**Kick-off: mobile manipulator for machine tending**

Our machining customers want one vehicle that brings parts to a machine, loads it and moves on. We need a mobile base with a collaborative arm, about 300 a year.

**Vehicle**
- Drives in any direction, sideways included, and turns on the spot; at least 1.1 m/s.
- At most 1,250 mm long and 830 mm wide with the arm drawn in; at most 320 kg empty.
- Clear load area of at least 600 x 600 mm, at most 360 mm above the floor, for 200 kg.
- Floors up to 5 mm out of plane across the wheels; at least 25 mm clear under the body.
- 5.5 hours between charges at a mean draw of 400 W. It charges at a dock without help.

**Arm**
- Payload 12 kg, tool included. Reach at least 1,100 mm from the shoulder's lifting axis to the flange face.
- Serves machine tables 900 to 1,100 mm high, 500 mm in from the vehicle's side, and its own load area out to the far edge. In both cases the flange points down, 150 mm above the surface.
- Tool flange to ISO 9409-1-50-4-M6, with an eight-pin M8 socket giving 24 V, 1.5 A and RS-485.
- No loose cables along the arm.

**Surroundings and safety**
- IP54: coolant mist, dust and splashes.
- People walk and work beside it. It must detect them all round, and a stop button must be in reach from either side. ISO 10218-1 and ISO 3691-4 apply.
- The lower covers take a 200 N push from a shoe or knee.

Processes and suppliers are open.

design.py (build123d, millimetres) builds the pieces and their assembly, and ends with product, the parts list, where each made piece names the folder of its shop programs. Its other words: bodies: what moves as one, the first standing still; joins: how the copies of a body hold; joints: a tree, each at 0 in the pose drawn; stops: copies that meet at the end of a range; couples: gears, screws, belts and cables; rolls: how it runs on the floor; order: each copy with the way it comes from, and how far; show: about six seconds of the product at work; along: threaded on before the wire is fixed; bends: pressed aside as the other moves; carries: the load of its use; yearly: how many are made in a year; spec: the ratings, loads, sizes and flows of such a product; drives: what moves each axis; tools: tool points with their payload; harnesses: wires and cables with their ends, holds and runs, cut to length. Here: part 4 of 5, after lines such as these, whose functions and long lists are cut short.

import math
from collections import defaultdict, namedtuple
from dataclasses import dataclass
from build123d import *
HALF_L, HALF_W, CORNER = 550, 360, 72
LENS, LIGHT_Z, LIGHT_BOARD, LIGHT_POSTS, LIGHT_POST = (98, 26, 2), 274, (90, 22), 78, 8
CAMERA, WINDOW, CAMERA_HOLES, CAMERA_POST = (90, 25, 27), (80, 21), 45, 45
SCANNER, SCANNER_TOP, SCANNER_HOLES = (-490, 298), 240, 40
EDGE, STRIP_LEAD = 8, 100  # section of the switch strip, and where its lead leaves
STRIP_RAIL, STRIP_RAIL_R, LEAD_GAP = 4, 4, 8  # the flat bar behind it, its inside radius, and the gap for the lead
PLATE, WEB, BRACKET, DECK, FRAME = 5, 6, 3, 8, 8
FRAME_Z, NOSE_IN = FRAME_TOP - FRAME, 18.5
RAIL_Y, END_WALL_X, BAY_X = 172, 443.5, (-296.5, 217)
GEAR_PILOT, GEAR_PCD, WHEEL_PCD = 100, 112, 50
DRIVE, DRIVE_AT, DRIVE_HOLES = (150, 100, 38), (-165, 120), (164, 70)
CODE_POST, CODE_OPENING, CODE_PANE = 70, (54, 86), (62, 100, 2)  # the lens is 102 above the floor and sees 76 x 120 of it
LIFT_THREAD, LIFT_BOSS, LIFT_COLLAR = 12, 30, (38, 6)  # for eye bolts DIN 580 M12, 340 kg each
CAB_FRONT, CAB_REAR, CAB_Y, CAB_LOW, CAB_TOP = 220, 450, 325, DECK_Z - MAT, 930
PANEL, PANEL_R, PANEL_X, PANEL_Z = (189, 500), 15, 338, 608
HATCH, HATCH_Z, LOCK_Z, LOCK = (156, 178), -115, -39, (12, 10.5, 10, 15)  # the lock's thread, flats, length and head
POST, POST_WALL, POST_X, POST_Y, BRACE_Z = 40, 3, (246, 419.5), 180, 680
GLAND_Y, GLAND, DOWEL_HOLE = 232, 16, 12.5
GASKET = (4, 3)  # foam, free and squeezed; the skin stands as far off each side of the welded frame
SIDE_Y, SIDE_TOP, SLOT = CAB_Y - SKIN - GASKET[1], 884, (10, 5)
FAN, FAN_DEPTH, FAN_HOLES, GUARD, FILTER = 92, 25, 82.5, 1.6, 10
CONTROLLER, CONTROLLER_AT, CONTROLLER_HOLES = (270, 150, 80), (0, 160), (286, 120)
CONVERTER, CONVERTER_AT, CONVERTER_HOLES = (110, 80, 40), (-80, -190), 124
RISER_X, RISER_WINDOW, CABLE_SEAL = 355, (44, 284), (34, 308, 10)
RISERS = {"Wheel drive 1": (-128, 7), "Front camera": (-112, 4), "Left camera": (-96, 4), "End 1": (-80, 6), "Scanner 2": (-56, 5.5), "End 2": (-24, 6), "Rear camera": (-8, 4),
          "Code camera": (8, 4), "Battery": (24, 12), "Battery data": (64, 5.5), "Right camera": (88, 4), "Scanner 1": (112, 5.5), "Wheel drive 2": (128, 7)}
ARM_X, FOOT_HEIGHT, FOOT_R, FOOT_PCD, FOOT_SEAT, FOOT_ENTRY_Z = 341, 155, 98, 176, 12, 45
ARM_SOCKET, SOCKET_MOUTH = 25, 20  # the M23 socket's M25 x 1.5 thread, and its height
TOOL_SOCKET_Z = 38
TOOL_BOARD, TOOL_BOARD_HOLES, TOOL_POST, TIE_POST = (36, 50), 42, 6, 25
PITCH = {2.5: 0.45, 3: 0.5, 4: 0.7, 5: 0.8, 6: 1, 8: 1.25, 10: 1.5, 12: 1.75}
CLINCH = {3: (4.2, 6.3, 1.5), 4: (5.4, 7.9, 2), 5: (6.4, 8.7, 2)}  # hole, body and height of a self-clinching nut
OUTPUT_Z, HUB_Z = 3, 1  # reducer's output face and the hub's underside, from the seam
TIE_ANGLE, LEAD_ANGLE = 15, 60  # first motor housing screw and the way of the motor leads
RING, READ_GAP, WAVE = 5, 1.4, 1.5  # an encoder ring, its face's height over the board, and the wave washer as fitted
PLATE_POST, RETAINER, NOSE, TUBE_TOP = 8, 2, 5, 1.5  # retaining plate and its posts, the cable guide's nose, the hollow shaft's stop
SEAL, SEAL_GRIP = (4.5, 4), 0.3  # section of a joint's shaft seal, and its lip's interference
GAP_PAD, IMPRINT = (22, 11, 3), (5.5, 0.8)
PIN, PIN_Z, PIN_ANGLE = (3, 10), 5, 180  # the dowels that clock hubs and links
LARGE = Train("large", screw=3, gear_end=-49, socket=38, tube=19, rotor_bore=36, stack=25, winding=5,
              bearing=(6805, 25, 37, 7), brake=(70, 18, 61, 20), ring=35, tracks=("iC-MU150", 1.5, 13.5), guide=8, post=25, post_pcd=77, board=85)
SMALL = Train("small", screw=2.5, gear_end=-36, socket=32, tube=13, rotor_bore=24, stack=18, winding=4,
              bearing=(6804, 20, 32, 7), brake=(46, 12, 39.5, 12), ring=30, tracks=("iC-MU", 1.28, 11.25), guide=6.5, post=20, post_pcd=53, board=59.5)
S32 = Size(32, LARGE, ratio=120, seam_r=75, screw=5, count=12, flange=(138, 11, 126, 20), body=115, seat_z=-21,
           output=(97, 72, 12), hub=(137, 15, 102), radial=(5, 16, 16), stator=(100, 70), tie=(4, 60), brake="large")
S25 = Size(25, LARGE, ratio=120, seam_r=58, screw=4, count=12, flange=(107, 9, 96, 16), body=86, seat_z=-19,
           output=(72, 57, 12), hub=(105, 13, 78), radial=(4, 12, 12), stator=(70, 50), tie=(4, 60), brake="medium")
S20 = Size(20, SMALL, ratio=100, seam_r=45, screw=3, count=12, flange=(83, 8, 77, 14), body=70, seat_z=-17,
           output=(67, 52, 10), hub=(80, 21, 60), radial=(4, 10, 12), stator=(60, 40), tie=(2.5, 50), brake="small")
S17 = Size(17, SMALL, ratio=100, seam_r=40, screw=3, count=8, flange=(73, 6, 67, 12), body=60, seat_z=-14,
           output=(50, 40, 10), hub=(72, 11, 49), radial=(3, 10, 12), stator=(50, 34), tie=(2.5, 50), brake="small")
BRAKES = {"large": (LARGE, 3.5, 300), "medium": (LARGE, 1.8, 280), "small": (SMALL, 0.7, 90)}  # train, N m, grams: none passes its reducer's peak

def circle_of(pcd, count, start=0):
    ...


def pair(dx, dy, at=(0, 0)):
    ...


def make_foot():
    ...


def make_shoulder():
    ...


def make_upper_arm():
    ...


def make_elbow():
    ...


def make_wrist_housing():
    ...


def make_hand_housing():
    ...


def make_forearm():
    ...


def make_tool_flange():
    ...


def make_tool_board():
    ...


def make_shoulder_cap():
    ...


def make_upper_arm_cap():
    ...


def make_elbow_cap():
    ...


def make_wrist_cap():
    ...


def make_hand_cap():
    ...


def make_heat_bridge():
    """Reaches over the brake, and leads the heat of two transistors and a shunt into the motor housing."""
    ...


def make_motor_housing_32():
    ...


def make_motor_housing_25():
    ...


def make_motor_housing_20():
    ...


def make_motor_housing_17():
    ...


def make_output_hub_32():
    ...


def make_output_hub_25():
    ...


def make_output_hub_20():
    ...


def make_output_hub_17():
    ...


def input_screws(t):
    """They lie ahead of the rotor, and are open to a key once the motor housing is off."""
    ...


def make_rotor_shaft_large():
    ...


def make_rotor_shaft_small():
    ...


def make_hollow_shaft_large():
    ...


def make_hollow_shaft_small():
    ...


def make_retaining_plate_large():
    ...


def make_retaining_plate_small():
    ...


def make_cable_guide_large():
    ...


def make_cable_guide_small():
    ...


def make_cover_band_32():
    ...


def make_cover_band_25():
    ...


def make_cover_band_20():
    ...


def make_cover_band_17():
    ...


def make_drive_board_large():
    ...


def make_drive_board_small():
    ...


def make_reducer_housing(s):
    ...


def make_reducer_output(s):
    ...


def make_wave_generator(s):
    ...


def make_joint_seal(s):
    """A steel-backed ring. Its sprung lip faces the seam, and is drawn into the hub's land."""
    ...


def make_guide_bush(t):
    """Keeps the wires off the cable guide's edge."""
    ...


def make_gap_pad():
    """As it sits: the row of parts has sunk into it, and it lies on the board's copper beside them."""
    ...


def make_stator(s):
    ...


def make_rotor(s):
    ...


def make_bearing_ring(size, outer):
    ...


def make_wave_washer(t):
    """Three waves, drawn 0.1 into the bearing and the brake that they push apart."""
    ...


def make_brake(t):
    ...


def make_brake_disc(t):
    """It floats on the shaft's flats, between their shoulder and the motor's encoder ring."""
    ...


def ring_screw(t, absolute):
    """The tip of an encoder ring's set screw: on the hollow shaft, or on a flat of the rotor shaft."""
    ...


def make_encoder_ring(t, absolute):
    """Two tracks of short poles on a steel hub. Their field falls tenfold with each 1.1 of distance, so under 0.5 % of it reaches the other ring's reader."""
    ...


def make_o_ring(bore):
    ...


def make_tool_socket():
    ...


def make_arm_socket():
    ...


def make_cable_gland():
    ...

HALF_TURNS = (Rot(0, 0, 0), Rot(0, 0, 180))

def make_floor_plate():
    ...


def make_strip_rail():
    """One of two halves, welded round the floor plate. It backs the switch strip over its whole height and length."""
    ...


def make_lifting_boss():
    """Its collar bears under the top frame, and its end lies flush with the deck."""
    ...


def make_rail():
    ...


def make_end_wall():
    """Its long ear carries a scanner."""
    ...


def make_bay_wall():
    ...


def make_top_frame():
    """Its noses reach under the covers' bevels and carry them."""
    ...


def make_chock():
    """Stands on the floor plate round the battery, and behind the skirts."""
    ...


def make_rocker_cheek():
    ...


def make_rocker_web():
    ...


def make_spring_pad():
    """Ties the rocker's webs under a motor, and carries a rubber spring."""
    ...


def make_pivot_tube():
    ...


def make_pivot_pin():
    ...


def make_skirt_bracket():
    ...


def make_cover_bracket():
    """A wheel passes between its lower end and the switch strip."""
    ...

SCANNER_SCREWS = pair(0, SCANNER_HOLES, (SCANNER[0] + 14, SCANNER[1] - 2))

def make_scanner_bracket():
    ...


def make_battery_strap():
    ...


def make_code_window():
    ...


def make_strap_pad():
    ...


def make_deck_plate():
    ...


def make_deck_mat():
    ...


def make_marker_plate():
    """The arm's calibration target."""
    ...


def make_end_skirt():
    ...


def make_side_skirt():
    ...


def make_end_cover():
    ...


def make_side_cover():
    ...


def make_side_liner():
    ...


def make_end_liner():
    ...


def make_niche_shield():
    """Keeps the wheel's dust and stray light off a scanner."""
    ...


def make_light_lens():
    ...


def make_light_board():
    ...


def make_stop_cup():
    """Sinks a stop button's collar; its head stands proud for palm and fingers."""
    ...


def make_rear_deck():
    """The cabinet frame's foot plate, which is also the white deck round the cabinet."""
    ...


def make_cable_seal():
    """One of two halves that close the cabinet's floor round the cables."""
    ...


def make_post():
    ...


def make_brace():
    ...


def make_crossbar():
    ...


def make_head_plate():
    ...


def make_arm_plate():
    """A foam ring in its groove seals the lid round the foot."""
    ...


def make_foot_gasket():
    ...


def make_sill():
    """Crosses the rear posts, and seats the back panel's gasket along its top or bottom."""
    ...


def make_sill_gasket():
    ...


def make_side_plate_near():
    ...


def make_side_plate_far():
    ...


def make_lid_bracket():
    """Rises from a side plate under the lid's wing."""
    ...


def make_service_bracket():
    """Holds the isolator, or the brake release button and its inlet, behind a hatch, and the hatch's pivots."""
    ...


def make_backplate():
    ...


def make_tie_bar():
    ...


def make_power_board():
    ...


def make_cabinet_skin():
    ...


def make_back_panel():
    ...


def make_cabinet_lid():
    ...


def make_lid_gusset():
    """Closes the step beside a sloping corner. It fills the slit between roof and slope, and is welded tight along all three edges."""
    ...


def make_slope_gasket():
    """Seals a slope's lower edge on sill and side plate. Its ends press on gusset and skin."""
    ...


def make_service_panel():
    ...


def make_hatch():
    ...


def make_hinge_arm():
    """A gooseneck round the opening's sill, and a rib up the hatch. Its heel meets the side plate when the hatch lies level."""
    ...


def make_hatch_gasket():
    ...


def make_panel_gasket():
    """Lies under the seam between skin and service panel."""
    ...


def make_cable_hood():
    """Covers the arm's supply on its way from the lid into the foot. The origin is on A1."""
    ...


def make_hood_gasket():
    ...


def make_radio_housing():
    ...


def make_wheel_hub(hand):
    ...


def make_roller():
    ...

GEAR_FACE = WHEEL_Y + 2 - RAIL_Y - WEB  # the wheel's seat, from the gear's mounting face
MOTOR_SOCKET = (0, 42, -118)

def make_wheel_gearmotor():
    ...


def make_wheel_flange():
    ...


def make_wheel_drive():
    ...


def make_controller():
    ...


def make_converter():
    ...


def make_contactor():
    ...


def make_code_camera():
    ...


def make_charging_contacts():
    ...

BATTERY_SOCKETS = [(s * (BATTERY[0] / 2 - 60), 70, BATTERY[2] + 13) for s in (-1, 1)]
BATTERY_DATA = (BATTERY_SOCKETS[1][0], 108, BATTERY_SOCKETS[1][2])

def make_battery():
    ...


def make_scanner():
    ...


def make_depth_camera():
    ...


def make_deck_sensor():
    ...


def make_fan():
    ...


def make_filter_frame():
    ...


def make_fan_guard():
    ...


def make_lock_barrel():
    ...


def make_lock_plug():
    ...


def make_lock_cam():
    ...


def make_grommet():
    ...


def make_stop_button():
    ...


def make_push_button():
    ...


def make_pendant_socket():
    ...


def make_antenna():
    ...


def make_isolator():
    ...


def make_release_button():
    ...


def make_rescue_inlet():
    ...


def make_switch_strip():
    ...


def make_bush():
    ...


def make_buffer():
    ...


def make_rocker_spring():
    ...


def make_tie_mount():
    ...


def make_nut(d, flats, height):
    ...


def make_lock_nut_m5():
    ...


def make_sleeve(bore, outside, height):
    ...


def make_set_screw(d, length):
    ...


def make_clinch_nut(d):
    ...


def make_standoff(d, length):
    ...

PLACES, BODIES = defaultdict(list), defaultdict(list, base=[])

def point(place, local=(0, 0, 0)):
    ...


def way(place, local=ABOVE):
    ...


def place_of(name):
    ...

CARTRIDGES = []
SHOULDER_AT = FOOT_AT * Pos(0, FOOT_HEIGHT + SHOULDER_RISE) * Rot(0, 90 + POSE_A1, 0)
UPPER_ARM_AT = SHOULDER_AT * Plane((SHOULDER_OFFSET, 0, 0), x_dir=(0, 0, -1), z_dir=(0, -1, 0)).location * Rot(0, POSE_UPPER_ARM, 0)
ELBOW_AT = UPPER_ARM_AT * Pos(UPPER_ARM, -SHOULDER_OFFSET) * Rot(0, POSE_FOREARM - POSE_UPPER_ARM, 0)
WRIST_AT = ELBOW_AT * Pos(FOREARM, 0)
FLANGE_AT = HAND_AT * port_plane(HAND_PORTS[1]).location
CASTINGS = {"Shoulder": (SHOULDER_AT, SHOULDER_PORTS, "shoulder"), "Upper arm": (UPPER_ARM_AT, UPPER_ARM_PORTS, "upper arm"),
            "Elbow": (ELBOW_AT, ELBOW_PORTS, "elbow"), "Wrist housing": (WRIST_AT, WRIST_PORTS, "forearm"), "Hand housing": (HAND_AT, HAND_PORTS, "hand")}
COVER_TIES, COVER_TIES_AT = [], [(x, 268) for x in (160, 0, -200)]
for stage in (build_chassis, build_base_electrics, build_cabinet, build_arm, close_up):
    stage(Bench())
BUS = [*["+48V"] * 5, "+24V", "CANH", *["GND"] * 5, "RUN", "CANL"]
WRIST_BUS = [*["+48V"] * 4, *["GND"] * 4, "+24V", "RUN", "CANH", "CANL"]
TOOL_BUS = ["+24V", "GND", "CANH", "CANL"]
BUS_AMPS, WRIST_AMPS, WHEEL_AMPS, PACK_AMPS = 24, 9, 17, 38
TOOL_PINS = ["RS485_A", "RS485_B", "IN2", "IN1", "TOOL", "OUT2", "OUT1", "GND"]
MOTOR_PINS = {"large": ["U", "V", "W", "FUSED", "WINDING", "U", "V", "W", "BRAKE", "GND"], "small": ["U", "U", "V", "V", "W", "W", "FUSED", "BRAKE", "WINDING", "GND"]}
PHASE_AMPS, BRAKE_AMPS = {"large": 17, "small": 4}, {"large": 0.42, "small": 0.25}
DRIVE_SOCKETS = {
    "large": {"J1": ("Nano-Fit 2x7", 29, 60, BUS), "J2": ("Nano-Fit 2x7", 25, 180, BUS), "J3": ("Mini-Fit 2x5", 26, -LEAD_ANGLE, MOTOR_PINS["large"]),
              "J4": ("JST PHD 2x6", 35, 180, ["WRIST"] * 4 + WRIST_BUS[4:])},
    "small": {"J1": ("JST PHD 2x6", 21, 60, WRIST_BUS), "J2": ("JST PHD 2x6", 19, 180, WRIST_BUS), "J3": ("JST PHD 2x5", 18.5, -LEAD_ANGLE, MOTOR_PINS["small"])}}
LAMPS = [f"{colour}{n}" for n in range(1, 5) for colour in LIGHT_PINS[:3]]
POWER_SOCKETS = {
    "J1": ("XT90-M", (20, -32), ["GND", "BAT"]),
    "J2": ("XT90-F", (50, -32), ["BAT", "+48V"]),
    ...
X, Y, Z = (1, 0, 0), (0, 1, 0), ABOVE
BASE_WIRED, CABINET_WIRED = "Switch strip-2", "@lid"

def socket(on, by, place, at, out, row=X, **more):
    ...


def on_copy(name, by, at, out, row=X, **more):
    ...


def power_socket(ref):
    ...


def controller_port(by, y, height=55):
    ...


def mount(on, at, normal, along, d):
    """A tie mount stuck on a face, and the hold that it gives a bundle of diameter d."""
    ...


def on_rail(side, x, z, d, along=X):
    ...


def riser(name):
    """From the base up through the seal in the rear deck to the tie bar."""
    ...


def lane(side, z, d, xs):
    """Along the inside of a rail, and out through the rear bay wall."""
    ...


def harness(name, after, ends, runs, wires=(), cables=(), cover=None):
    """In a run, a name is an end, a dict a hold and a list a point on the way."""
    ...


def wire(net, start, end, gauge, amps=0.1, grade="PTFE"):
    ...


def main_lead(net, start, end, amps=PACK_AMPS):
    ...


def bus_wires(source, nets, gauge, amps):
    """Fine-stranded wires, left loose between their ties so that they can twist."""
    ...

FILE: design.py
def wire_arm():
    def polar(c, r, angle, z):
        return point(c.place * Rot(0, 0, angle), (r, 0, z))

    def leave(c, ref, after):
        """From the outlet over to the cable guide's tie, and along the axis through the hollow shaft."""
        t = c.size.train
        tie = {"tie": c.guide, "at": polar(c, 0, 0, t.nose_z - 2), "along": way(c.place), "after": after}
        return [polar(c, DRIVE_SOCKETS[t.name][ref][1] / 2, 180, t.nose_z - NOSE - 9), tie, polar(c, 0, 0, -50), polar(c, 0, 0, 6)]

    def arrive(c, spoke):
        """Along a spoke of the retaining plate. Tie and plug go on through the cap's opening, once the cartridge is in its link."""
        t = c.size.train
        climb = Rot(0, 0 if t is LARGE else 12, 0)  # over the screw's head
        tie = {"tie": c.plate, "at": polar(c, (t.ring + t.post_pcd) / 4 - 2.5, spoke, t.plate_back - 3), "along": way(c.place * Rot(0, 0, spoke) * climb, X)}
        return [polar(c, t.board / 2 + 9, spoke, t.plate_z + 1), polar(c, t.post_pcd / 2 + 1, spoke, t.plate_back - t.screw - 3.5), tie,
                polar(c, t.board / 5, (spoke + 300) / 2, t.plate_back - t.board / 5)]

    for k, c in enumerate(CARTRIDGES, 1):
        s, t, pins = c.size, c.size.train, MOTOR_PINS[c.size.train.name]
        side, phases = c.place * Rot(0, 0, LEAD_ANGLE), [n for n, net in enumerate(pins, 1) if net in ("U", "V", "W")]
        sensor = [pins.index(net) + 1 for net in ("WINDING", "GND")]
        gauge, pitch, top = (16, 2.1, t.board_z - 25) if t is LARGE else (22, 1.3, t.board_z - 12)
        starts = [point(side, (s.lead_r + dr, dy, t.wall_z + 1)) for dr in (-pitch / 2, pitch / 2) for dy in (-pitch, 0, pitch)]
        starts += [point(side, (s.lead_r - 1.4 * pitch, dy, t.wall_z + 1)) for dy in (-pitch / 2, pitch / 2)]
        over = lambda dy: [point(side, (t.board / 2 - 3, dy, t.board_z)), point(side, (t.board / 2 - 2.5, dy, top)), point(side, (0.39 * t.board, dy, top - 8))]
        harness(f"A{k} motor", c.board,
                {"drive": {"board": c.board, "ref": "J3", "fitted_in_place": True},
                 "motor": socket(c.stator, "lead", side, (s.lead_r, 0, t.wall_z + 1), (0, 0, -1), Y, pins=dict(zip(map(str, phases + sensor), starts))),
                 "brake": socket(c.brake, "solder", side, (t.brake[2] / 2 - 1, 7, t.rear_z - 7), X, Y, pitch=1.2, fitted_in_place=True)},  # its own leads, which share the motor's plug
                [["motor", point(side, (s.lead_r, 0, t.rear_z - 1)), *over(-1), "drive"], ["brake", *over(2.5), "drive"]],
                [wire(pins[n - 1], f"drive.{n}", f"motor.{n}", gauge, PHASE_AMPS[t.name] / 2) for n in phases]
                + [wire(pins[n - 1], f"drive.{n}", f"motor.{n}", 26, 0.01) for n in sensor]
                + [wire(net, f"drive.{pins.index(net) + 1}", f"brake.{n}", 26, BRAKE_AMPS[t.name]) for n, net in enumerate(("FUSED", "BRAKE"), 1)])

    through = [[point(SHOULDER_AT, (-12, -80, 0))],
               [point(UPPER_ARM_AT, p) for p in ((20, 70, 0), (100, 100, 0), (300, 100, 0), (490, 115, 0))],
               [point(ELBOW_AT, (4, 62, 0))],
               [point(WRIST_AT, (-250, 0, 0)), point(WRIST_AT, (-70, 0, 0)), *(polar(CARTRIDGES[4], 38, angle, z) for angle, z in ((360, -86), (310, -88), (265, -92)))],
               [polar(CARTRIDGES[5], 38, angle, z) for angle, z in ((198, -68), (240, -78), (290, -88), (335, -95))]]
    for k, (c, ahead, points, spoke) in enumerate(zip(CARTRIDGES, CARTRIDGES[1:], through, (360, 360, 360, 240, 360)), 1):
        ref, load = "J2" if c.size.train is ahead.size.train else "J4", (BUS, 20, BUS_AMPS) if ahead.size.train is LARGE else (WRIST_BUS, 22, WRIST_AMPS)
        bench = f"@A{k} retainer"  # each cartridge goes in with its onward wires hanging out of its shaft
        harness(f"A{k} to A{k + 1}", f"@A{k + 1} cartridge",
                {"a": {"board": c.board, "ref": ref, "keyed": "marked OUT", "fitted_in_place": True, "after": bench}, "b": {"board": ahead.board, "ref": "J1", "keyed": "marked IN"}},
                [["a", *leave(c, ref, bench), *points, *arrive(ahead, spoke), "b"]], bus_wires(DRIVE_SOCKETS[c.size.train.name][ref][3], *load))
    last, post = CARTRIDGES[-1], f"Standoff M3x{TIE_POST}"
    tie = {"tie": f"{post}-{len(PLACES[post])}", "at": point(PLACES[post][-1], (0, -4.6, TIE_POST - 3)), "along": way(FLANGE_AT)}
    harness("A6 to tool", "Tool socket-1",  # tied in the flange on the bench, and fed up the shaft as the flange goes on
            {"a": {"board": last.board, "ref": "J2", "keyed": "marked OUT", "fitted_in_place": True, "after": "@tool flange"}, "b": {"board": "Tool board-1", "ref": "J1"}},
            [["a", *leave(last, "J2", "@tool flange"), tie, "b"]],
            [wire(net, f"a.{WRIST_BUS.index(net) + 1}", f"b.{k}", *((24, 1.6) if k < 3 else (26, 0.05)), "flex PTFE") for k, net in enumerate(TOOL_BUS, 1)])
    harness("Tool", "Tool socket-1", {"a": {"board": "Tool board-1", "ref": "J2", "fitted_in_place": True}, "b": on_copy("Tool socket-1", "lead", (0, 0, -9), (0, 0, -1), Y, pitch=0.9)},
            [["a", point(FLANGE_AT, (-14, 0, TOOL_SOCKET_Z - 8)), "b"]],
            [wire(net, f"a.{k}", f"b.{k}", 26, 1.5 if net in ("TOOL", "GND") else 0.3) for k, net in enumerate(TOOL_PINS, 1)])
    first, entry = CARTRIDGES[0], CAB_TOP + FOOT_ENTRY_Z
    contacts = [point(place_of("Arm socket-1"), (x, y, -9)) for x, y in circle_of(9, 10) + circle_of(3.5, 4)]
    harness("Foot", "@A1 cartridge",  # plugged through the foot's open sole
            {"a": on_copy("Arm socket-1", "lead", (0, 0, -9), (0, 0, -1), pins={str(k): at for k, at in enumerate(contacts, 1)}), "b": {"board": first.board, "ref": "J1", "keyed": "marked IN"}},
            [["a", [ARM_X, 60, entry - 3], [ARM_X, 54, entry - 17], polar(first, 42, 285, LARGE.board_z - 34), "b"]], bus_wires(BUS, BUS, 20, BUS_AMPS))
    harness("Arm supply", CABINET_WIRED,  # threaded through the gland before the board's plug goes on
            {"a": {**power_socket("J5"), "fitted_in_place": True}, "b": on_copy("Arm socket-1", "M23 17", (0, 0, SOCKET_MOUTH), Z, after="@arm", amps=8)},
            [["a", [345, 46, 615], [395, 135, 690], mount("Post-4", (POST_X[1] - 5, POST_Y - POST / 2, 780), (0, -1, 0), Z, 7), [385, 160, 825], [ARM_X + 5, GLAND_Y - 8, 875],
              {"by": "Cable gland-1", "at": point(place_of("Cable gland-1"), (0, 0, 19)), "along": list(Z)}, [ARM_X, GLAND_Y - 22, entry + 16], "b"]],
            bus_wires(POWER_SOCKETS["J5"][2], BUS, 20, BUS_AMPS), cover="sleeve")


def wire_power():
    battery = [on_copy("Battery-1", "SB50", at, (s, 0, 0), Y, keyed="housing colour") for s, at in zip((-1, 1), BATTERY_SOCKETS)]
    harness("Charge", "@padded strap 2", {"a": battery[0], "b": on_copy("Charging contacts-1", "lead", (0, 40, 36), Z, Y, pitch=8)},
            [["a", [-245, 68, 222], [-262, 50, 150], "b"]], [wire(net, f"a.{k}", f"b.{k}", 10, 28, "silicone") for k, net in enumerate(("CHARGE", "GND"), 1)])
    below, seal, _, bar = riser("Battery")
    fork = {"at": [RISER_X + 5, RISERS["Battery"][0], 375], "along": list(Z)}
    harness("Battery", CABINET_WIRED, {"pack": battery[1], "board": power_socket("J1"), "switch": on_copy("Isolator-1", "screw", (0, 0, -30), (0, 0, -1), pitch=9)},
            [["pack", [220, 55, 240], [325, 26, 255], below, seal, fork, bar, [343, 22, 512], [356, 21, 528], [338, 20, 539], "board"], [fork, [385, -20, 440], [375, -140, 490], "switch"]],
            [main_lead("PACK", "pack.1", "switch.1"), main_lead("BAT", "switch.2", "board.2"), main_lead("GND", "pack.2", "board.1")])
    stud = lambda n, s, out: on_copy(f"Contactor-{n}", "ring M5", (11 * s, 0, 52), (0, out, 0), Z)
    harness("Contactors", "Tie bar-1", {"board": power_socket("J2"), "in": stud(1, -1, 1), "out": stud(2, -1, 1)},
            [["in", [336, 40, 490], [336, 44, 528], "board"], ["out", [338, 76, 490], [336, 58, 528], "board"]],
            [main_lead("BAT", "board.1", "in.1"), main_lead("+48V", "out.1", "board.2")])
    harness("Contactor link", "Tie bar-1", {"a": stud(1, 1, -1), "b": stud(2, 1, -1)}, [["a", [322, 88, 372], "b"]], [main_lead("LINK", "a.1", "b.1")])
    harness("Coils", "Tie bar-1", {"board": power_socket("J12"), **{f"k{n}": on_copy(f"Contactor-{n}", "lead", (0, 21, 28), Y, pitch=2) for n in (1, 2)}},
            [[f"k{n}", [302, 55 + 22 * n, 510], "board"] for n in (1, 2)],
            [wire(net, f"board.{k + 1}", f"k{k // 8 + 1}.{k % 8 + 1}", *((20, 3.5) if net in ("FEED", "HALF", "RUN") else (24, 0.2))) for k, net in enumerate(POWER_SOCKETS["J12"][2])])
    ends = [*(f"button.{k}" for k in range(1, 5)), "inlet.1", "inlet.2"]
    harness("Release", CABINET_WIRED, {"board": power_socket("J14"), "button": on_copy("Release button-1", "screw", (0, 0, -30), (0, 0, -1), pitch=4),
                                       "inlet": on_copy("Rescue inlet-1", "screw", (0, 0, -22), (0, 0, -1), pitch=6)},
            [["board", [308, 125, 588], [330, 185, 520], "button"], ["board", [312, 122, 580], [335, 180, 480], "inlet"]],
            [wire(net, f"board.{k}", end, 20, 0.1 if net in ("AUX", "HELD") else 1.7) for k, (net, end) in enumerate(zip(POWER_SOCKETS["J14"][2], ends), 1)])
    harness("Converter", "Tie bar-1", {"a": power_socket("J6"), "b": on_copy("Converter-1", "Mini-Fit 2x3", (38, CONVERTER[1] / 2, 30), Y)},
            [["a", [318, -42, 526], [302, -42, 495], "b"]], [wire(net, f"a.{k}", f"b.{k}", 18, 5.5) for k, net in enumerate(POWER_SOCKETS["J6"][2], 1)])
    for name, ref in (("Controller", "J7"), ("Signals", "J13")):
        kind, (y, _), nets = POWER_SOCKETS[ref]
        harness(name, "Tie bar-1", {"a": power_socket(ref), "b": controller_port(kind, y, 22)}, [["a", [310, y, 625], "b"]],
                [wire(net, f"a.{k}", f"b.{k}", *((20, 3.5) if k < 3 and ref == "J7" else (22, 1.7) if net == "FREE" else (24, 0.2))) for k, net in enumerate(nets, 1)])

    feeds = [[[-112, -194, 262], [-90, -165, 270], *lane(-1, 258, 7, (-40, 165)), [310, -130, 258], *riser("Wheel drive 1"), [325, -100, 535]],
             [[116, 195, 252], [112, 180, 274], [130, 162, 279], *lane(1, 280, 7, (165,)), [310, 130, 272], *riser("Wheel drive 2"), [338, 110, 555]]]
    for n, (turn, feed) in enumerate(zip(HALF_TURNS, feeds), 1):
        port = lambda by, x: on_copy(f"Wheel drive-{n}", by, (x, DRIVE[1] / 2, 17), Y, keyed="labelled")
        loads = {f"DRIVE{n}": (18, round(WHEEL_AMPS / 3, 1)), "GND": (18, round(WHEEL_AMPS / 3, 1)), "WHEEL_BRAKE": (22, 0.6)}
        harness(f"Wheel drive {n}", CABINET_WIRED, {"a": power_socket(f"J{n + 2}"), "b": port("M23 12", 45)}, [["b", *feed, "a"]],
                [wire(net, f"a.{k}", f"b.{k}", *loads.get(net, (24, 0.2))) for k, net in enumerate(POWER_SOCKETS[f"J{n + 2}"][2], 1)], cover="braid")
        ways = [[(-230, -196, 270), (-282, -197, FRAME_Z), (-335, -172, 272), (-362, -125, 258), (-370, -76, 238)],
                [(-205, -204, 272), (-282, -219, FRAME_Z), (-355, -195, 282), (-390, -110, 274), (-384, 0, 266), (-372, 46, 238)]]
        for m, (x, places) in enumerate(zip((-50, -15), ways), 2 * n - 1):
            points = [point(turn, p) for p in places]
            points[1] = mount("Top frame-1", points[1], (0, 0, -1), way(turn, X), 6.5)  # keeps it off the wheel
            harness(f"Wheel motor {m}", f"Wheel drive-{n}", {"a": port("M17 9", x), "b": on_copy(f"Wheel gearmotor-{m}", "M17 9", MOTOR_SOCKET, Y, Z)},
                    [["a", *points, "b"]], cables=[{"kind": "screened hybrid servo cable", "d": 6.5, "from": "a", "to": "b", "amps": 8}])


def wire_sensors():
    def lead(name, end, by, kind, points):
        y, d = RISERS[name]
        harness(name, CABINET_WIRED, {"a": end, "b": controller_port(by, y)}, [["a", *points, *riser(name), [330, y, 590], "b"]],
                cables=[{"kind": kind, "d": d, "from": "a", "to": "b", "amps": 0.5}])

    def camera(name, n, points):
        lead(name, on_copy(f"Depth camera-{n}", "USB-C", (0, 0, 0), (0, 0, -1)), "USB-C", "USB cable", points)

    for name, n, s in (("Left camera", 1, -1), ("Right camera", 3, 1)):
        camera(name, n, [[0, s * 280, 109], [-5, s * 190, 115], [-15, s * 158, 155], on_rail(s, -15, 204, 4, Z), [-6, s * 164, 232], [35, s * 160, 242],
                         *lane(s, 236, 4, (165,)), [315, RISERS[name][0], 245]])
    camera("Front camera", 2, [[-475, 0, 207], [-445, -8, 240], mount("Top frame-1", (-434, -70, FRAME_Z), (0, 0, -1), Y, 4), [-380, -130, 290], [-293, -140, 274],
                               *lane(-1, 280, 4, (-235, -40, 165)), [310, -114, 272]])
    camera("Rear camera", 4, [[475, 0, 207], [430, -3, 222], [365, -8, 262]])
    lead("Code camera", on_copy("Code camera-1", "USB-C", (0, 0, 48), Z), "USB-C", "USB cable", [[192, 0, 218], [224, 2, 234], [320, 6, 250]])
    lead("Battery data", on_copy("Battery-1", "M12 5", BATTERY_DATA, X, Y), "M12 5", "sensor cable", [[220, 98, 232], [315, 68, 248]])
    for n, (turn, points) in enumerate(zip(HALF_TURNS, ([[-293, 135, 258], *lane(1, 258, 5.5, (-235, -40, 165)), [312, 114, 256]], [[378, -68, 265]])), 1):
        tie = mount(f"End wall-{n}", point(turn, (-END_WALL_X - WEB, 145, 245)), way(turn, (-1, 0, 0)), way(turn, Y), 5.5)
        lead(f"Scanner {n}", on_copy(f"Safety scanner-{n}", "M12 8", (-8, -32, -18), (0, -1, 0)), "M12 8", "sensor cable", [tie, point(turn, (-450, 110, 248)), point(turn, (-420, 98, 252)), *points])
    harness("Pendant", CABINET_WIRED, {"a": on_copy("Pendant socket-1", "mould", (0, 0, -22), (0, 0, -1)), "b": on_copy("Controller-1", "M12 8", (CONTROLLER[0] / 2, 0, 50), X, Y)},
            [["a", [375, 245, 830], [332, 235, 780], "b"]], cables=[{"kind": "sensor cable", "d": 5.5, "from": "a", "to": "b", "amps": 0.5}])
    harness("Antenna", CABINET_WIRED, {"a": on_copy("Antenna-1", "mould", (0, 0, -14), (0, 0, -1)), "b": on_copy("Controller-1", "SMA", (-CONTROLLER[0] / 2, 30, 40), (-1, 0, 0), Y)},
            [["a", [280, -240, 850], [305, -195, 805], "b"]], cables=[{"kind": "coax", "d": 2.8, "from": "a", "to": "b"}])

def wire_controls():
    stop = lambda n: on_copy(f"Stop button-{n}", "JST XH 4", (0, 0, -30), (0, 0, -1))
    trunks = [[[-400, -105, 240], [-340, -130, 222], [-293, -140, 226], *lane(-1, 214, 6, (-235, -120))[:2], [-50, -148, 223], [50, -143, 226], [220, -120, 222], [320, -80, 236]],
              [[400, 70, 285], [372, -5, 280]]]
    for n, (turn, trunk, mounts) in enumerate(zip(HALF_TURNS, trunks, COVER_TIES), 1):
        at, nets = lambda *p: point(turn, p), POWER_SOCKETS[f"J{n + 7}"][2]
        wall = mount(f"End wall-{n}", at(-END_WALL_X - WEB, -50, 291), way(turn, (-1, 0, 0)), way(turn, Y), 6)
        inline = {"by": "Micro-Fit 2x7", "at": at(-462, 10, 288), "row": list(Z)}
        harness(f"End {n}", BASE_WIRED,
                {"board": power_socket(f"J{n + 7}"), "cover": {**inline, "out": way(turn, (0, -1, 0)), "mates": f"Cover {n}.base"},
                 "strip": on_copy(f"Switch strip-{n}", "lead", (-HALF_L - STRIP_RAIL, -STRIP_LEAD, EDGE - 1.3), X, Y, pitch=1.5, fitted_in_place=True)},
                [[wall, at(-456, -85, 280), at(-440, -100, 262), *trunk, *riser(f"End {n}"), [330, RISERS[f"End {n}"][0], 565], "board"], [wall, "cover"],
                 [wall, at(-464, -95, 270), at(-462, -105, 150), at(-464, -100, 72), at(-485, -100, 55), at(-535, -100, 38), "strip"]],
                [wire(net, f"board.{k}", f"cover.{k}" if k < 15 else f"strip.{k - 14}", 24) for k, net in enumerate(nets, 1)], cover="braid")

        # The cover is wired on the bench. Its service loop is plugged in while the cover still stands off the base.
        near, middle, far = ({"tie": name, "at": point(place_of(name), (0, 0, 7.5)), "along": way(turn, Y)} for name in mounts)
        ends = [f"{end}.{k}" for end, count in (("stop", 4), ("far", 4), ("near", 4), ("button", 2)) for k in range(1, count + 1)]
        harness(f"Cover {n}", f"Push button-{n}",
                {"base": {**inline, "out": way(turn, Y), "mates": f"End {n}.cover", "after": f"@{('front', 'rear')[n - 1]} cover"},
                 "stop": stop(n + 2), "button": on_copy(f"Push button-{n}", "JST XH 2", (0, 0, -26), (0, 0, -1)),
                 "far": {"board": f"Light board-{2 * n - 1}", "ref": "J1"}, "near": {"board": f"Light board-{2 * n}", "ref": "J1"}},
                [["base", at(-466, 100, 286), at(-495, 150, 280), at(-525, 100, 274), middle], [middle, far, at(-505, 275, 272), "far"], [middle, near],
                 [near, at(-535, -205, 274), at(-500, -275, 276), "near"], [near, at(-525, -195, 264), at(-500, -212, 248), "button"],
                 [near, at(-525, -205, 268), at(-465, -270, 248), at(-425, -290, 242), "stop"]],
                [wire(f"{net}>{net[:-1]}" if net in LAMPS else net, f"base.{k}", end, 24) for k, (net, end) in enumerate(zip(nets, ends), 1)], cover="braid")
    for n, (s, label) in enumerate(((-1, "near"), (1, "far")), 1):
        tie, nets = mount(f"Side plate {label}-1", (PANEL_X, s * (SIDE_Y - BRACKET), 650), (0, -s, 0), Z, 4), POWER_SOCKETS[f"J{n + 9}"][2]
        ends = [(k, f"stop.{k}") for k in range(1, 5)] + [(5, "fan.1"), (6, "fan.2"), (5, "sensor.1"), (7, "sensor.2"), (8, "sensor.3")]
        harness(f"Cabinet side {n}", CABINET_WIRED,
                {"board": power_socket(f"J{n + 9}"), "stop": stop(n), "fan": on_copy(f"Fan-{n}", "lead", (0, FAN / 2, 12), Y, pitch=1.5),
                 "sensor": on_copy(f"Deck sensor-{3 - n}", "JST XH 3", (0, 0, -22), (0, 0, -1))},
                [["board", [340, s * 85, 612], [345, s * 200, 605], [340, s * 295, 610], tie], [tie, "fan"], [tie, [370, s * 275, 720], [382, s * 268, 835], "stop"],
                 [tie, [300, s * 305, 590], [262, s * 290, 520], [262, s * 282, 440], "sensor"]],
                [wire(nets[pin - 1], f"board.{pin}", end, 24) for pin, end in ends], cover="braid")


for stage in (wire_arm, wire_power, wire_sensors, wire_controls):
    stage()


# ======================================================================== Pieces

WHITE, GREY, FRAME_GREY = "#f1f1ef paint", "#b4b6b8 paint", "#45484c paint"
MADE = {
    ("mild steel S235", FRAME_GREY): ["Floor plate", "Rail", "Bay wall", "End wall", "Top frame", "Chock", "Cover bracket", "Rocker web", "Rocker cheek", "Spring pad", "Pivot tube",
                                      "Strip rail", "Lifting boss"],
    ("mild steel S235", WHITE): ["Rear deck", "Post", "Brace", "Crossbar", "Head plate", "Side plate near", "Side plate far", "Service bracket", "Lid bracket", "Hinge arm", "Sill"],
    ("mild steel S235", "zinc steel"): ["Skirt bracket", "Scanner bracket", "Battery strap", "Backplate", "Tie bar"],
    ("steel DC01", WHITE): ["End cover", "Side cover", "End skirt", "Side skirt", "Cabinet skin", "Back panel", "Cabinet lid", "Lid gusset", "Service panel", "Hatch", "Cable hood"],
    ("steel DC01", GREY): ["Side liner", "End liner"],
    ("steel C45", "blackened steel"): ["Pivot pin", "Rotor shaft large", "Rotor shaft small"],
    ("stainless steel 304", "stainless steel"): ["Hollow shaft large", "Hollow shaft small"],
    ("aluminium A356", WHITE): ["Foot", *CASTINGS],
    ("aluminium 6061-T6", WHITE): ["Forearm"],
    ("aluminium 6061-T6", "aluminium"): ["Deck plate", "Arm plate", "Motor housing 32", "Motor housing 25", "Motor housing 20", "Motor housing 17", "Retaining plate large", "Retaining plate small",
                                         "Cable guide large", "Cable guide small", "Heat bridge"],
    ("aluminium 7075-T6", "aluminium"): ["Output hub 32", "Output hub 25", "Output hub 20", "Output hub 17"],
    ("aluminium 7075-T6", "chrome"): ["Tool flange"],
    ("aluminium 5052-H32", "#d8d8d8 paint"): ["Marker plate"],
    ("rubber NBR", "black rubber"): ["Deck mat", "Hood gasket", "Niche shield"],
    ("foam", "black rubber"): ["Hatch gasket", "Panel gasket", "Sill gasket", "Foot gasket", "Strap pad", "Cable seal"],
    ("acrylic", "clear"): ["Code window"],
    ("silicone", "#f1f1ef plastic"): ["Cover band 32", "Cover band 25", "Cover band 20", "Cover band 17"],
    ("PC-ABS", "#f1f1ef plastic"): ["Shoulder cap", "Upper arm cap", "Elbow cap", "Wrist cap", "Radio housing"],
    ("PC-ABS", "#f0643c plastic"): ["Hand cap"],
    ("PC-ABS", "#e8b820 plastic"): ["Stop cup"],
    ("acrylic", "#22e6ee plastic"): ["Light lens"],
    ("FR4", "green"): ["Drive board large", "Drive board small", "Power board", "Light board", "Tool board"],
}
PIECES = {name: {"folder": name.lower().replace(" ", "_"), "material": material, "finish": finish} for (material, finish), names in MADE.items() for name in names}
PIECES["Flange band"] = {**PIECES["Cover band 17"], "finish": "#55585c plastic"}
PIECES["Slope gasket"] = {**PIECES["Sill gasket"], "folder": "slope_gasket"}
STANDARDS = {"Cap": "ISO4762", "Button": "ISO7380", "Black": "ISO7380", "Countersunk": "ISO10642"}


def buy(piece, name, material, finish, grams, threads=()):
    PIECES[piece] = {"bought": name, "material": material, "finish": finish, "grams": grams, **({"threads": threads} if threads else {})}


def threaded(d, points, z0, z1, male=False, pitch=None):
    return [{"male": male, "d": d, "pitch": pitch or PITCH[d], "from": [x, y, z0], "to": [x, y, z1]} for x, y in points]


def list_bought():
    for piece in PLACES:
        if " screw M" in piece:
            kind, _, size = piece.split()
            PIECES[piece] = {"bought": f"{STANDARDS[kind]} {size}", "finish": "blackened steel" if kind != "Button" else "stainless steel"}
        elif piece.startswith("Standoff"):
            d, length = map(float, piece.removeprefix("Standoff M").split("x"))
            buy(piece, f"hexagon {piece.lower()}, male-female", "brass", "nickel", round(0.15 * length, 1),
                threaded(d, [(0, 0)], 0, -6, True) + threaded(d, [(0, 0)], length, max(1, length - 7)))
        elif piece.startswith("O-ring"):
            PIECES[piece] = {"bought": f"ORING {int(piece.split()[1]) - 0.4}x1.5"}
    for piece, name in {"Nut M3": "ISO4032 M3", "Lock nut M5": "ISO7040 M5", "Nylon washer": "NYLON M6", "Set screw": "ISO4026 M2.5x6", "Cable gland": "GLAND M16", "Lifting plug": "ISO4026 M12x12",
                        "Clinch standoff": "STANDOFF M3x8", "Dowel": "ISO2338 6x20", "Clocking pin": "ISO2338 3x10", "Tapping screw": "TAPPING 2.9x9.5",
                        **{f"Clinch nut M{d}": f"CLINCH M{d}" for d in CLINCH}}.items():
        PIECES[piece] = {"bought": name}

    for s, torque, motor, grams in ((S32, "281 N m average, 459 peak", "100 x 25, 48 V, 3.8 N m, 950 W", (2250, 820, 120, 760, 380)),
                                    (S25, "140 N m average, 217 peak", "70 x 25, 48 V, 1.6 N m, 500 W", (1100, 400, 120, 370, 160)),
                                    (S20, "64 N m average, 107 peak, 187 tilting", "60 x 18, 48 V, 0.6 N m, 190 W", (610, 260, 70, 200, 80)),
                                    (S17, "51 N m average, 70 peak", "50 x 18, 48 V, 0.55 N m, 170 W", (415, 160, 75, 150, 55))):
        t, reducer = s.train, f"strain wave reducer, high-torque hollow unit {s.name} with crossed roller bearing, {s.ratio} to 1, {torque}"
        buy(f"Reducer housing {s.name}", reducer, "alloy steel", "grey steel", grams[0], threaded(s.tie[0], circle_of(s.tie_pcd, 4, TIE_ANGLE), t.gear_end, t.gear_end + 9))
        buy(f"Reducer output {s.name}", reducer, "bearing steel", "bright steel", grams[1], threaded(s.screw, circle_of(s.output[1], s.count), OUTPUT_Z, OUTPUT_Z - 9))
        buy(f"Wave generator {s.name}", reducer, "alloy steel", "bright steel", grams[2],
            [{"male": False, "d": 3, "pitch": PITCH[3], "from": point(p, (0, 0, (t.input_d - t.socket) / 2)), "to": point(p, (0, 0, (t.tube + 1 - t.socket) / 2))} for p in input_screws(t)])
        buy(f"Joint seal {s.name}", f"thin rotary shaft seal {s.land_d:g} x {s.seal_d} x {SEAL[1]}, with garter spring", "rubber NBR", "black rubber", s.seal_d // 8)
        buy(f"Stator {s.name}", f"frameless torque motor {motor}, with thermistor", "laminated silicon steel", "copper", grams[3])
        buy(f"Rotor {s.name}", f"frameless torque motor {motor}, with thermistor", "steel ring with neodymium magnets", "nickel", grams[4])
    for name, (t, torque, grams) in BRAKES.items():
        brake = f"thin spring-applied brake {torque} N m, 24 V, {t.brake[0]} x {t.brake[1]}"
        buy(f"Brake {name}", brake, "steel", "blackened steel", grams)
        buy(f"Brake disc {name}", brake, "steel", "grey steel", grams // 8)
    for t in (LARGE, SMALL):
        for piece, absolute in (("Motor", False), ("Absolute", True)):
            tip, r = ring_screw(t, absolute), (t.journal if absolute else t.flats) / 2
            buy(f"{piece} encoder ring {t.name}", f"axial nonius magnet ring {t.ring} x {RING} for {t.tracks[0]}, 32 and 31 pole pairs, poles {t.tracks[1]} long, "
                f"on a hub of bore {t.journal if absolute else t.bearing[1] - 1}", "bonded ferrite on steel", "blackened steel", t.ring // 2,
                [{"male": False, "d": 2.5, "pitch": PITCH[2.5], "from": point(tip, (0, 0, t.ring / 2 - r)), "to": point(tip)}])
        buy(f"Wave washer {t.name}", f"bearing preload wave washer for a {t.bearing[2]} bore, 3 free, 50 N at {WAVE}", "spring steel", "blackened steel", round(t.bearing[2] / 60, 1))
        PIECES[f"Wave washer {t.name}"]["flexible"] = True
        buy(f"Guide bush {t.name}", f"nylon shoulder bush for a {t.guide} hole, 1.5 long", "PA6", "white plastic", 0.03)
        for race in ("outer", "inner"):
            PIECES[f"Bearing {t.bearing[0]} {race}"] = {"bought": f"BEARING {t.bearing[0]}"}
            buy(f"Tail bearing {t.name} {race}", "extra-thin ball bearing {} x {} x {}, greased".format(*t.tail), "bearing steel", "bright steel", round(t.journal / (6 if race == "outer" else 13), 1))
    buy("Gap pad", "thermal gap pad {} x {} x {}, ultra-soft, 6 W/m K, insulating, self-adhesive".format(*GAP_PAD), "silicone", "#8a97a8 plastic", 2)

    gearmotor = "servo gearmotor 48 V 400 W with encoder and 24 V brake, planetary wheel gear 16 to 1, 19.2 N m, IP65"
    buy("Wheel gearmotor", gearmotor, "steel", "black paint", 3900)
    buy("Wheel flange", gearmotor, "steel", "bright steel", 900, threaded(6, circle_of(WHEEL_PCD, 6), GEAR_FACE, GEAR_FACE - 12))
    for hand in ("left", "right"):
        wheel = f"Mecanum wheel 200 x 84, {hand}-hand, 8 rollers, 200 kg"
        buy(f"Wheel hub {hand}", wheel, "steel", "black paint", 2600)
        buy(f"Roller {hand}", wheel, "polyurethane on steel", "#a81f24 plastic", 220)
    neck = threaded(22, [(0, 0)], 0, -12, True, 1)
    buy("Ring nut", "panel nut M22 x 1", "brass", "nickel", 5, threaded(22, [(0, 0)], 4, 0, pitch=1))
    buy("Stop button", "emergency stop button 22 mm, unibody, 32 mm head, twist release, 2 NC", "PA6", "#d01c1c plastic", 35, neck)
    buy("Push button", "flush push button 22 mm, 1 NO, 24 V", "stainless steel", "grey steel", 30, neck)
    buy("Isolator", "battery isolator switch 60 V 100 A, 22 mm neck", "PA6", "#d01c1c plastic", 140, neck)
    buy("Release button", "momentary push button 22 mm, spring return, 1 NO + 1 NC, 24 V 6 A", "PA6", "black plastic", 45, neck)
    buy("Rescue inlet", "keyed two-pole DC inlet, 22 mm neck, 24 V 5 A", "PA6", "black plastic", 20, neck)
    buy("Arm socket", "circular connector M23, 17 pins, panel, front mount M25 x 1.5 with O-ring, 125 V, 8 A, IP67", "brass", "nickel", 55, threaded(ARM_SOCKET, [(0, 0)], 0, -9, True, 1.5))
    buy("Gland nut", "gland lock nut M16 x 1.5", "brass", "nickel", 3, threaded(GLAND, [(0, 0)], 3, 0, pitch=1.5))
    buy("Panel spacer", "spacer 4.3 x 9 x 3", "stainless steel", "stainless steel", 1)
    buy("Pendant socket", "push-pull panel socket, 22 mm neck, IP67 unmated", "brass", "nickel", 45, neck)
    buy("Antenna", "dual-band WLAN antenna, through-hole puck", "ABS", "black plastic", 70, neck)
    buy("Tool socket", "circular connector M8 A, 8 pins, panel, front mount, 30 V, 1.5 A", "brass", "nickel", 8, threaded(10, [(0, 0)], 0, -9, True, 0.75))
    lock = "cam lock 12 x 10, cam 18, offset 3, keyed alike"
    buy("Lock barrel", lock, "zinc die-cast", "grey steel", 6, threaded(LOCK[0], [(0, 0)], 0, -LOCK[2], True, 1))
    buy("Lock plug", lock, "zinc die-cast", "grey steel", 4)
    buy("Lock cam", lock, "steel", "zinc steel", 4)
    buy("Barrel nut", lock, "steel", "zinc steel", 1, threaded(LOCK[0], [(0, 0)], 2, 0, pitch=1))
    buy("Hinge screw", "shoulder screw ISO 7379, 6 x 10, M5", "alloy steel", "blackened steel", 6, threaded(5, [(0, 0)], 0, -9.5, True))
    buy("Grommet", "rubber grommet for a 20 mm hole, 20 x 15, 1.5 mm panel", "rubber", "black rubber", 2)
    PIECES["Grommet"]["flexible"] = True
    buy("Fan guard", "wire finger guard 92", "steel", "chrome", 20)
    buy("Filter frame", "fan filter 92 with G3 mat", "ABS", "black plastic", 20)
    buy("Filter mat", "fan filter 92 with G3 mat", "foam", "black rubber", 3)
    buy("Rocker spring", "rubber buffer 50 x 30, M8 stud, 450 N/mm", "rubber NR", "black rubber", 100, threaded(8, [(0, 0)], 0, WEB, True))
    buy("Pivot bush", "flanged sintered bush 20 x 25 x 20, flange 30 x 2.5", "sintered bronze", "bronze", 35)
    buy("Pivot washer", "heavy washer 8.4 x 28 x 3", "steel", "zinc steel", 13)
    buy("Rubber buffer", "rubber buffer 20 x 12, M5 stud", "rubber NR", "black rubber", 10, threaded(5, [(0, 0)], 0, -PLATE, True))
    buy("Battery", "lithium iron phosphate battery 51.2 V 50 Ah with protection board, thermistor, CAN port, 40 A slow load fuse and a switched, fused charge port, IP65", "steel", "#27507c paint", 28000)
    buy("Charging contacts", "charging contact block, two poles, 60 V 40 A", "copper in PA6", "black plastic", 450)
    buy("Wheel drive", "dual servo drive 48 V, 2 x 12 A (30 A peak), with a 24 V logic input, a brake input wired through to the motors, two-channel safe torque off and braking resistor, IP65", "aluminium", "dark grey paint", 800)
    buy("Controller", "robot controller 24 V 60 W with safety inputs and outputs, network switch, radio and inertial unit", "aluminium", "dark grey paint", 3400)
    buy("Converter", "DC-DC converter 48 V to 24 V, 300 W, with input fuse", "aluminium", "aluminium", 550)
    buy("Contactor", "DC contactor 60 V 80 A, coil 24 V, with 2 NO auxiliary contacts 5 A and 1 NC mirror contact", "PBT", "black plastic", 190)
    buy("Safety scanner", "safety laser scanner 270 degrees, 24 V 4 W", "aluminium", "black plastic", 600,
        threaded(5, [(x - SCANNER[0], y - SCANNER[1]) for x, y in SCANNER_SCREWS], 0, -9))
    buy("Depth camera", "stereo depth camera 90 x 25, USB", "aluminium", "black plastic", 75, threaded(3, pair(CAMERA_HOLES, 0), 0, 8))
    buy("Code camera", "floor code camera with lighting, USB", "aluminium", "black plastic", 180)
    buy("Deck sensor", "three-beam optical load sensor 24 V", "ABS", "black plastic", 60)
    buy("Fan", "axial fan 92 x 92 x 25, 24 V 2 W, 87 m3/h", "PBT", "black plastic", 95)
    buy("Switch strip", "safety switch strip 8 x 7, self-adhesive, with moulded corners and 8k2 end resistor", "rubber EPDM", "black rubber", 120)
    buy("Tie mount", "self-adhesive cable tie mount 19 x 19", "PA6", "white plastic", 1)


list_bought()


def placed(piece, shape):
    return [place * shape for place in PLACES[piece]]


if __name__ == "__main__":
    assembly = Compound(children=[
        *placed("Floor plate", make_floor_plate()),  # Floor plate
        *placed("Rail", make_rail()),  # Rail
        *placed("Bay wall", make_bay_wall()),  # Bay wall
        *placed("End wall", make_end_wall()),  # End wall
        *placed("Chock", make_chock()),  # Chock
        *placed("Top frame", make_top_frame()),  # Top frame
        *placed("Cover bracket", make_cover_bracket()),  # Cover bracket
        *placed("Pivot tube", make_pivot_tube()),  # Pivot tube
        *placed("Rocker web", make_rocker_web()),  # Rocker web
        *placed("Rocker cheek", make_rocker_cheek()),  # Rocker cheek
        *placed("Pivot pin", make_pivot_pin()),  # Pivot pin
        *placed("Battery strap", make_battery_strap()),  # Battery strap
        *placed("Strap pad", make_strap_pad()),  # Strap pad
        *placed("Side liner", make_side_liner()),  # Side liner
        *placed("Niche shield", make_niche_shield()),  # Niche shield
        *placed("End liner", make_end_liner()),  # End liner
        *placed("Scanner bracket", make_scanner_bracket()),  # Scanner bracket
        *placed("Skirt bracket", make_skirt_bracket()),  # Skirt bracket
        *placed("Rear deck", make_rear_deck()),  # Rear deck
        *placed("Post", make_post()),  # Post
        *placed("Crossbar", make_crossbar()),  # Crossbar
        *placed("Head plate", make_head_plate()),  # Head plate
        *placed("Brace", make_brace()),  # Brace
        *placed("Side plate near", make_side_plate_near()),  # Side plate near
        *placed("Service bracket", make_service_bracket()),  # Service bracket
        *placed("Side plate far", make_side_plate_far()),  # Side plate far
        *placed("Arm plate", make_arm_plate()),  # Arm plate
        *placed("Backplate", make_backplate()),  # Backplate
        *placed("Power board", make_power_board()),  # Power board
        *placed("Tie bar", make_tie_bar()),  # Tie bar
        *placed("Cabinet skin", make_cabinet_skin()),  # Cabinet skin
        *placed("Cabinet lid", make_cabinet_lid()),  # Cabinet lid
        *placed("Lid gusset", make_lid_gusset()),  # Lid gusset
        *placed("Radio housing", make_radio_housing()),  # Radio housing
        *placed("Hatch gasket", make_hatch_gasket()),  # Hatch gasket
        *placed("Hatch", make_hatch()),  # Hatch
        *placed("Hinge arm", make_hinge_arm()),  # Hinge arm
        *placed("Service panel", make_service_panel()),  # Service panel
        *placed("Foot", make_foot()),  # Foot
        *placed("Rotor shaft large", make_rotor_shaft_large()),  # Rotor shaft large
        *placed("Motor housing 32", make_motor_housing_32()),  # Motor housing 32
        *placed("Drive board large", make_drive_board_large()),  # Drive board large
        *placed("Hollow shaft large", make_hollow_shaft_large()),  # Hollow shaft large
        *placed("Output hub 32", make_output_hub_32()),  # Output hub 32
        *placed("Shoulder", make_shoulder()),  # Shoulder
        *placed("Cover band 32", make_cover_band_32()),  # Cover band 32
        *placed("Upper arm", make_upper_arm()),  # Upper arm
        *placed("Motor housing 25", make_motor_housing_25()),  # Motor housing 25
        *placed("Output hub 25", make_output_hub_25()),  # Output hub 25
        *placed("Elbow", make_elbow()),  # Elbow
        *placed("Cover band 25", make_cover_band_25()),  # Cover band 25
        *placed("Rotor shaft small", make_rotor_shaft_small()),  # Rotor shaft small
        *placed("Motor housing 17", make_motor_housing_17()),  # Motor housing 17
        *placed("Drive board small", make_drive_board_small()),  # Drive board small
        *placed("Hollow shaft small", make_hollow_shaft_small()),  # Hollow shaft small
        *placed("Output hub 17", make_output_hub_17()),  # Output hub 17
        *placed("Forearm", make_forearm()),  # Forearm
        *placed("Cover band 17", make_cover_band_17()),  # Cover band 17
        *placed("Wrist housing", make_wrist_housing()),  # Wrist housing
        *placed("Hand housing", make_hand_housing()),  # Hand housing
        *placed("Tool flange", make_tool_flange()),  # Tool flange
        *placed("Tool board", make_tool_board()),  # Tool board
        *placed("Flange band", make_cover_band_17()),  # Flange band
        *placed("Shoulder cap", make_shoulder_cap()),  # Shoulder cap
        *placed("Upper arm cap", make_upper_arm_cap()),  # Upper arm cap
        *placed("Elbow cap", make_elbow_cap()),  # Elbow cap
        *placed("Wrist cap", make_wrist_cap()),  # Wrist cap
        *placed("Hand cap", make_hand_cap()),  # Hand cap
        *placed("Cable hood", make_cable_hood()),  # Cable hood
        *placed("Hood gasket", make_hood_gasket()),  # Hood gasket
        *placed("End cover", make_end_cover()),  # End cover
        *placed("Light lens", make_light_lens()),  # Light lens
        *placed("Light board", make_light_board()),  # Light board
        *placed("Stop cup", make_stop_cup()),  # Stop cup
        *placed("End skirt", make_end_skirt()),  # End skirt
        *placed("Side cover", make_side_cover()),  # Side cover
        *placed("Side skirt", make_side_skirt()),  # Side skirt
        *placed("Back panel", make_back_panel()),  # Back panel
        *placed("Deck plate", make_deck_plate()),  # Deck plate
        *placed("Deck mat", make_deck_mat()),  # Deck mat
        *placed("Marker plate", make_marker_plate()),  # Marker plate
        *placed("Spring pad", make_spring_pad()),  # Spring pad
        *placed("Code window", make_code_window()),  # Code window
        *placed("Lid bracket", make_lid_bracket()),  # Lid bracket
        *placed("Cable seal", make_cable_seal()),  # Cable seal
        *placed("Motor housing 20", make_motor_housing_20()),  # Motor housing 20
        *placed("Output hub 20", make_output_hub_20()),  # Output hub 20
        *placed("Cover band 20", make_cover_band_20()),  # Cover band 20
        *placed("Retaining plate large", make_retaining_plate_large()),  # Retaining plate large
        *placed("Retaining plate small", make_retaining_plate_small()),  # Retaining plate small
        *placed("Cable guide large", make_cable_guide_large()),  # Cable guide large
        *placed("Cable guide small", make_cable_guide_small()),  # Cable guide small
        *placed("Heat bridge", make_heat_bridge()),  # Heat bridge
        *placed("Strip rail", make_strip_rail()),  # Strip rail
        *placed("Lifting boss", make_lifting_boss()),  # Lifting boss
        *placed("Sill", make_sill()),  # Sill
        *placed("Sill gasket", make_sill_gasket()),  # Sill gasket
        *placed("Slope gasket", make_slope_gasket()),  # Slope gasket
        *placed("Panel gasket", make_panel_gasket()),  # Panel gasket
        *placed("Foot gasket", make_foot_gasket()),  # Foot gasket
        *placed("Clinch nut M5", make_clinch_nut(5)),  # Clinch nut M5
        *placed("Rubber buffer", make_buffer()),  # Rubber buffer
        *placed("Rocker spring", make_rocker_spring()),  # Rocker spring
        *placed("Pivot bush", make_bush()),  # Pivot bush
        *placed("Pivot washer", make_sleeve(8.4, 28, 3)),  # Pivot washer
        *placed("Wheel gearmotor", make_wheel_gearmotor()),  # Wheel gearmotor
        *placed("Wheel flange", make_wheel_flange()),  # Wheel flange
        *placed("Wheel hub left", make_wheel_hub(-1)),  # Wheel hub left
        *placed("Roller left", make_roller()),  # Roller left
        *placed("Wheel hub right", make_wheel_hub(1)),  # Wheel hub right
        *placed("Roller right", make_roller()),  # Roller right
        *placed("Charging contacts", make_charging_contacts()),  # Charging contacts
        *placed("Code camera", make_code_camera()),  # Code camera
        *placed("Standoff M4x70", make_standoff(4, CODE_POST)),  # Standoff M4x70
        *placed("Battery", make_battery()),  # Battery
        *placed("Wheel drive", make_wheel_drive()),  # Wheel drive
        *placed("Depth camera", make_depth_camera()),  # Depth camera
        *placed("Standoff M3x45", make_standoff(3, 45)),  # Standoff M3x45
        *placed("Grommet", make_grommet()),  # Grommet
        *placed("Safety scanner", make_scanner()),  # Safety scanner
        *placed("Clinch nut M4", make_clinch_nut(4)),  # Clinch nut M4
        *placed("Dowel", make_sleeve(0, 6, 20)),  # Dowel
        *placed("Isolator", make_isolator()),  # Isolator
        *placed("Release button", make_release_button()),  # Release button
        *placed("Rescue inlet", make_rescue_inlet()),  # Rescue inlet
        *placed("Arm socket", make_arm_socket()),  # Arm socket
        *placed("Gland nut", make_nut(GLAND, 19, 3)),  # Gland nut
        *placed("Panel spacer", make_sleeve(4.3, 9, GASKET[1])),  # Panel spacer
        *placed("Lifting plug", make_set_screw(LIFT_THREAD, 12)),  # Lifting plug
        *placed("Guide bush large", make_guide_bush(LARGE)),  # Guide bush large
        *placed("Guide bush small", make_guide_bush(SMALL)),  # Guide bush small
        *placed("Gap pad", make_gap_pad()),  # Gap pad
        *placed("Joint seal 32", make_joint_seal(S32)),  # Joint seal 32
        *placed("Joint seal 25", make_joint_seal(S25)),  # Joint seal 25
        *placed("Joint seal 20", make_joint_seal(S20)),  # Joint seal 20
        *placed("Joint seal 17", make_joint_seal(S17)),  # Joint seal 17
        *placed("Tail bearing large outer", make_bearing_ring(LARGE.tail, True)),  # Tail bearing large outer
        *placed("Tail bearing large inner", make_bearing_ring(LARGE.tail, False)),  # Tail bearing large inner
        *placed("Tail bearing small outer", make_bearing_ring(SMALL.tail, True)),  # Tail bearing small outer
        *placed("Tail bearing small inner", make_bearing_ring(SMALL.tail, False)),  # Tail bearing small inner
        *placed("Filter frame", make_filter_frame()),  # Filter frame
        *placed("Filter mat", make_sleeve(0, FAN - 4, FILTER + BRACKET + GASKET[1] - GUARD)),  # Filter mat
        *placed("Ring nut", make_nut(22, 26, 4)),  # Ring nut
        *placed("Fan", make_fan()),  # Fan
        *placed("Fan guard", make_fan_guard()),  # Fan guard
        *placed("Nut M3", make_nut(3, 5.5, 2.4)),  # Nut M3
        *placed("Pendant socket", make_pendant_socket()),  # Pendant socket
        *placed("Controller", make_controller()),  # Controller
        *placed("Converter", make_converter()),  # Converter
        *placed("Contactor", make_contactor()),  # Contactor
        *placed("Standoff M3x10", make_standoff(3, 10)),  # Standoff M3x10
        *placed("Clinch nut M3", make_clinch_nut(3)),  # Clinch nut M3
        *placed("Deck sensor", make_deck_sensor()),  # Deck sensor
        *placed("Stop button", make_stop_button()),  # Stop button
        *placed("Antenna", make_antenna()),  # Antenna
        *placed("Nylon washer", make_sleeve(6.4, 12, 1.6)),  # Nylon washer
        *placed("Lock nut M5", make_lock_nut_m5()),  # Lock nut M5
        *placed("Lock barrel", make_lock_barrel()),  # Lock barrel
        *placed("Lock plug", make_lock_plug()),  # Lock plug
        *placed("Barrel nut", make_nut(LOCK[0], 14, 2)),  # Barrel nut
        *placed("Lock cam", make_lock_cam()),  # Lock cam
        *placed("Cable gland", make_cable_gland()),  # Cable gland
        *placed("Reducer housing 32", make_reducer_housing(S32)),  # Reducer housing 32
        *placed("Reducer output 32", make_reducer_output(S32)),  # Reducer output 32
        *placed("Wave generator 32", make_wave_generator(S32)),  # Wave generator 32
        *placed("Rotor 32", make_rotor(S32)),  # Rotor 32
        *placed("Stator 32", make_stator(S32)),  # Stator 32
        *placed("Bearing 6805 outer", make_bearing_ring(LARGE.bearing[1:], True)),  # Bearing 6805 outer
        *placed("Bearing 6805 inner", make_bearing_ring(LARGE.bearing[1:], False)),  # Bearing 6805 inner
        *placed("Brake large", make_brake(LARGE)),  # Brake large
        *placed("Brake disc large", make_brake_disc(LARGE)),  # Brake disc large
        *placed("Brake medium", make_brake(LARGE)),  # Brake medium
        *placed("Brake disc medium", make_brake_disc(LARGE)),  # Brake disc medium
        *placed("Wave washer large", make_wave_washer(LARGE)),  # Wave washer large
        *placed("Wave washer small", make_wave_washer(SMALL)),  # Wave washer small
        *placed("Clocking pin", make_sleeve(0, *PIN)),  # Clocking pin
        *placed("Standoff M3x8", make_standoff(3, PLATE_POST)),  # Standoff M3x8
        *placed("Standoff M2.5x8", make_standoff(2.5, PLATE_POST)),  # Standoff M2.5x8
        *placed("Motor encoder ring large", make_encoder_ring(LARGE, False)),  # Motor encoder ring large
        *placed("Standoff M3x25", make_standoff(3, 25)),  # Standoff M3x25
        *placed("Absolute encoder ring large", make_encoder_ring(LARGE, True)),  # Absolute encoder ring large
        *placed("Reducer housing 25", make_reducer_housing(S25)),  # Reducer housing 25
        *placed("Reducer output 25", make_reducer_output(S25)),  # Reducer output 25
        *placed("Wave generator 25", make_wave_generator(S25)),  # Wave generator 25
        *placed("Rotor 25", make_rotor(S25)),  # Rotor 25
        *placed("Stator 25", make_stator(S25)),  # Stator 25
        *placed("Reducer housing 20", make_reducer_housing(S20)),  # Reducer housing 20
        *placed("Reducer output 20", make_reducer_output(S20)),  # Reducer output 20
        *placed("Wave generator 20", make_wave_generator(S20)),  # Wave generator 20

        *placed("Rotor 20", make_rotor(S20)),  # Rotor 20
        *placed("Stator 20", make_stator(S20)),  # Stator 20
        *placed("Reducer housing 17", make_reducer_housing(S17)),  # Reducer housing 17
        *placed("Reducer output 17", make_reducer_output(S17)),  # Reducer output 17
        *placed("Wave generator 17", make_wave_generator(S17)),  # Wave generator 17
        *placed("Rotor 17", make_rotor(S17)),  # Rotor 17
        *placed("Stator 17", make_stator(S17)),  # Stator 17
        *placed("Bearing 6804 outer", make_bearing_ring(SMALL.bearing[1:], True)),  # Bearing 6804 outer
        *placed("Bearing 6804 inner", make_bearing_ring(SMALL.bearing[1:], False)),  # Bearing 6804 inner
        *placed("Brake small", make_brake(SMALL)),  # Brake small
        *placed("Brake disc small", make_brake_disc(SMALL)),  # Brake disc small
        *placed("Motor encoder ring small", make_encoder_ring(SMALL, False)),  # Motor encoder ring small
        *placed("Standoff M2.5x20", make_standoff(2.5, 20)),  # Standoff M2.5x20
        *placed("Absolute encoder ring small", make_encoder_ring(SMALL, True)),  # Absolute encoder ring small
        *placed("Standoff M3x6", make_standoff(3, 6)),  # Standoff M3x6
        *placed("Tool socket", make_tool_socket()),  # Tool socket
        *placed("O-ring 100", make_o_ring(99.6)),  # O-ring 100
        *placed("O-ring 88", make_o_ring(87.6)),  # O-ring 88
        *placed("O-ring 90", make_o_ring(89.6)),  # O-ring 90
        *placed("O-ring 74", make_o_ring(73.6)),  # O-ring 74
        *placed("O-ring 64", make_o_ring(63.6)),  # O-ring 64
        *placed("Clinch standoff", make_sleeve(3, 4.2, LIGHT_POST)),  # Clinch standoff
        *placed("Push button", make_push_button()),  # Push button
        *placed("Switch strip", make_switch_strip()),  # Switch strip
        *placed("Tie mount", make_tie_mount()),  # Tie mount
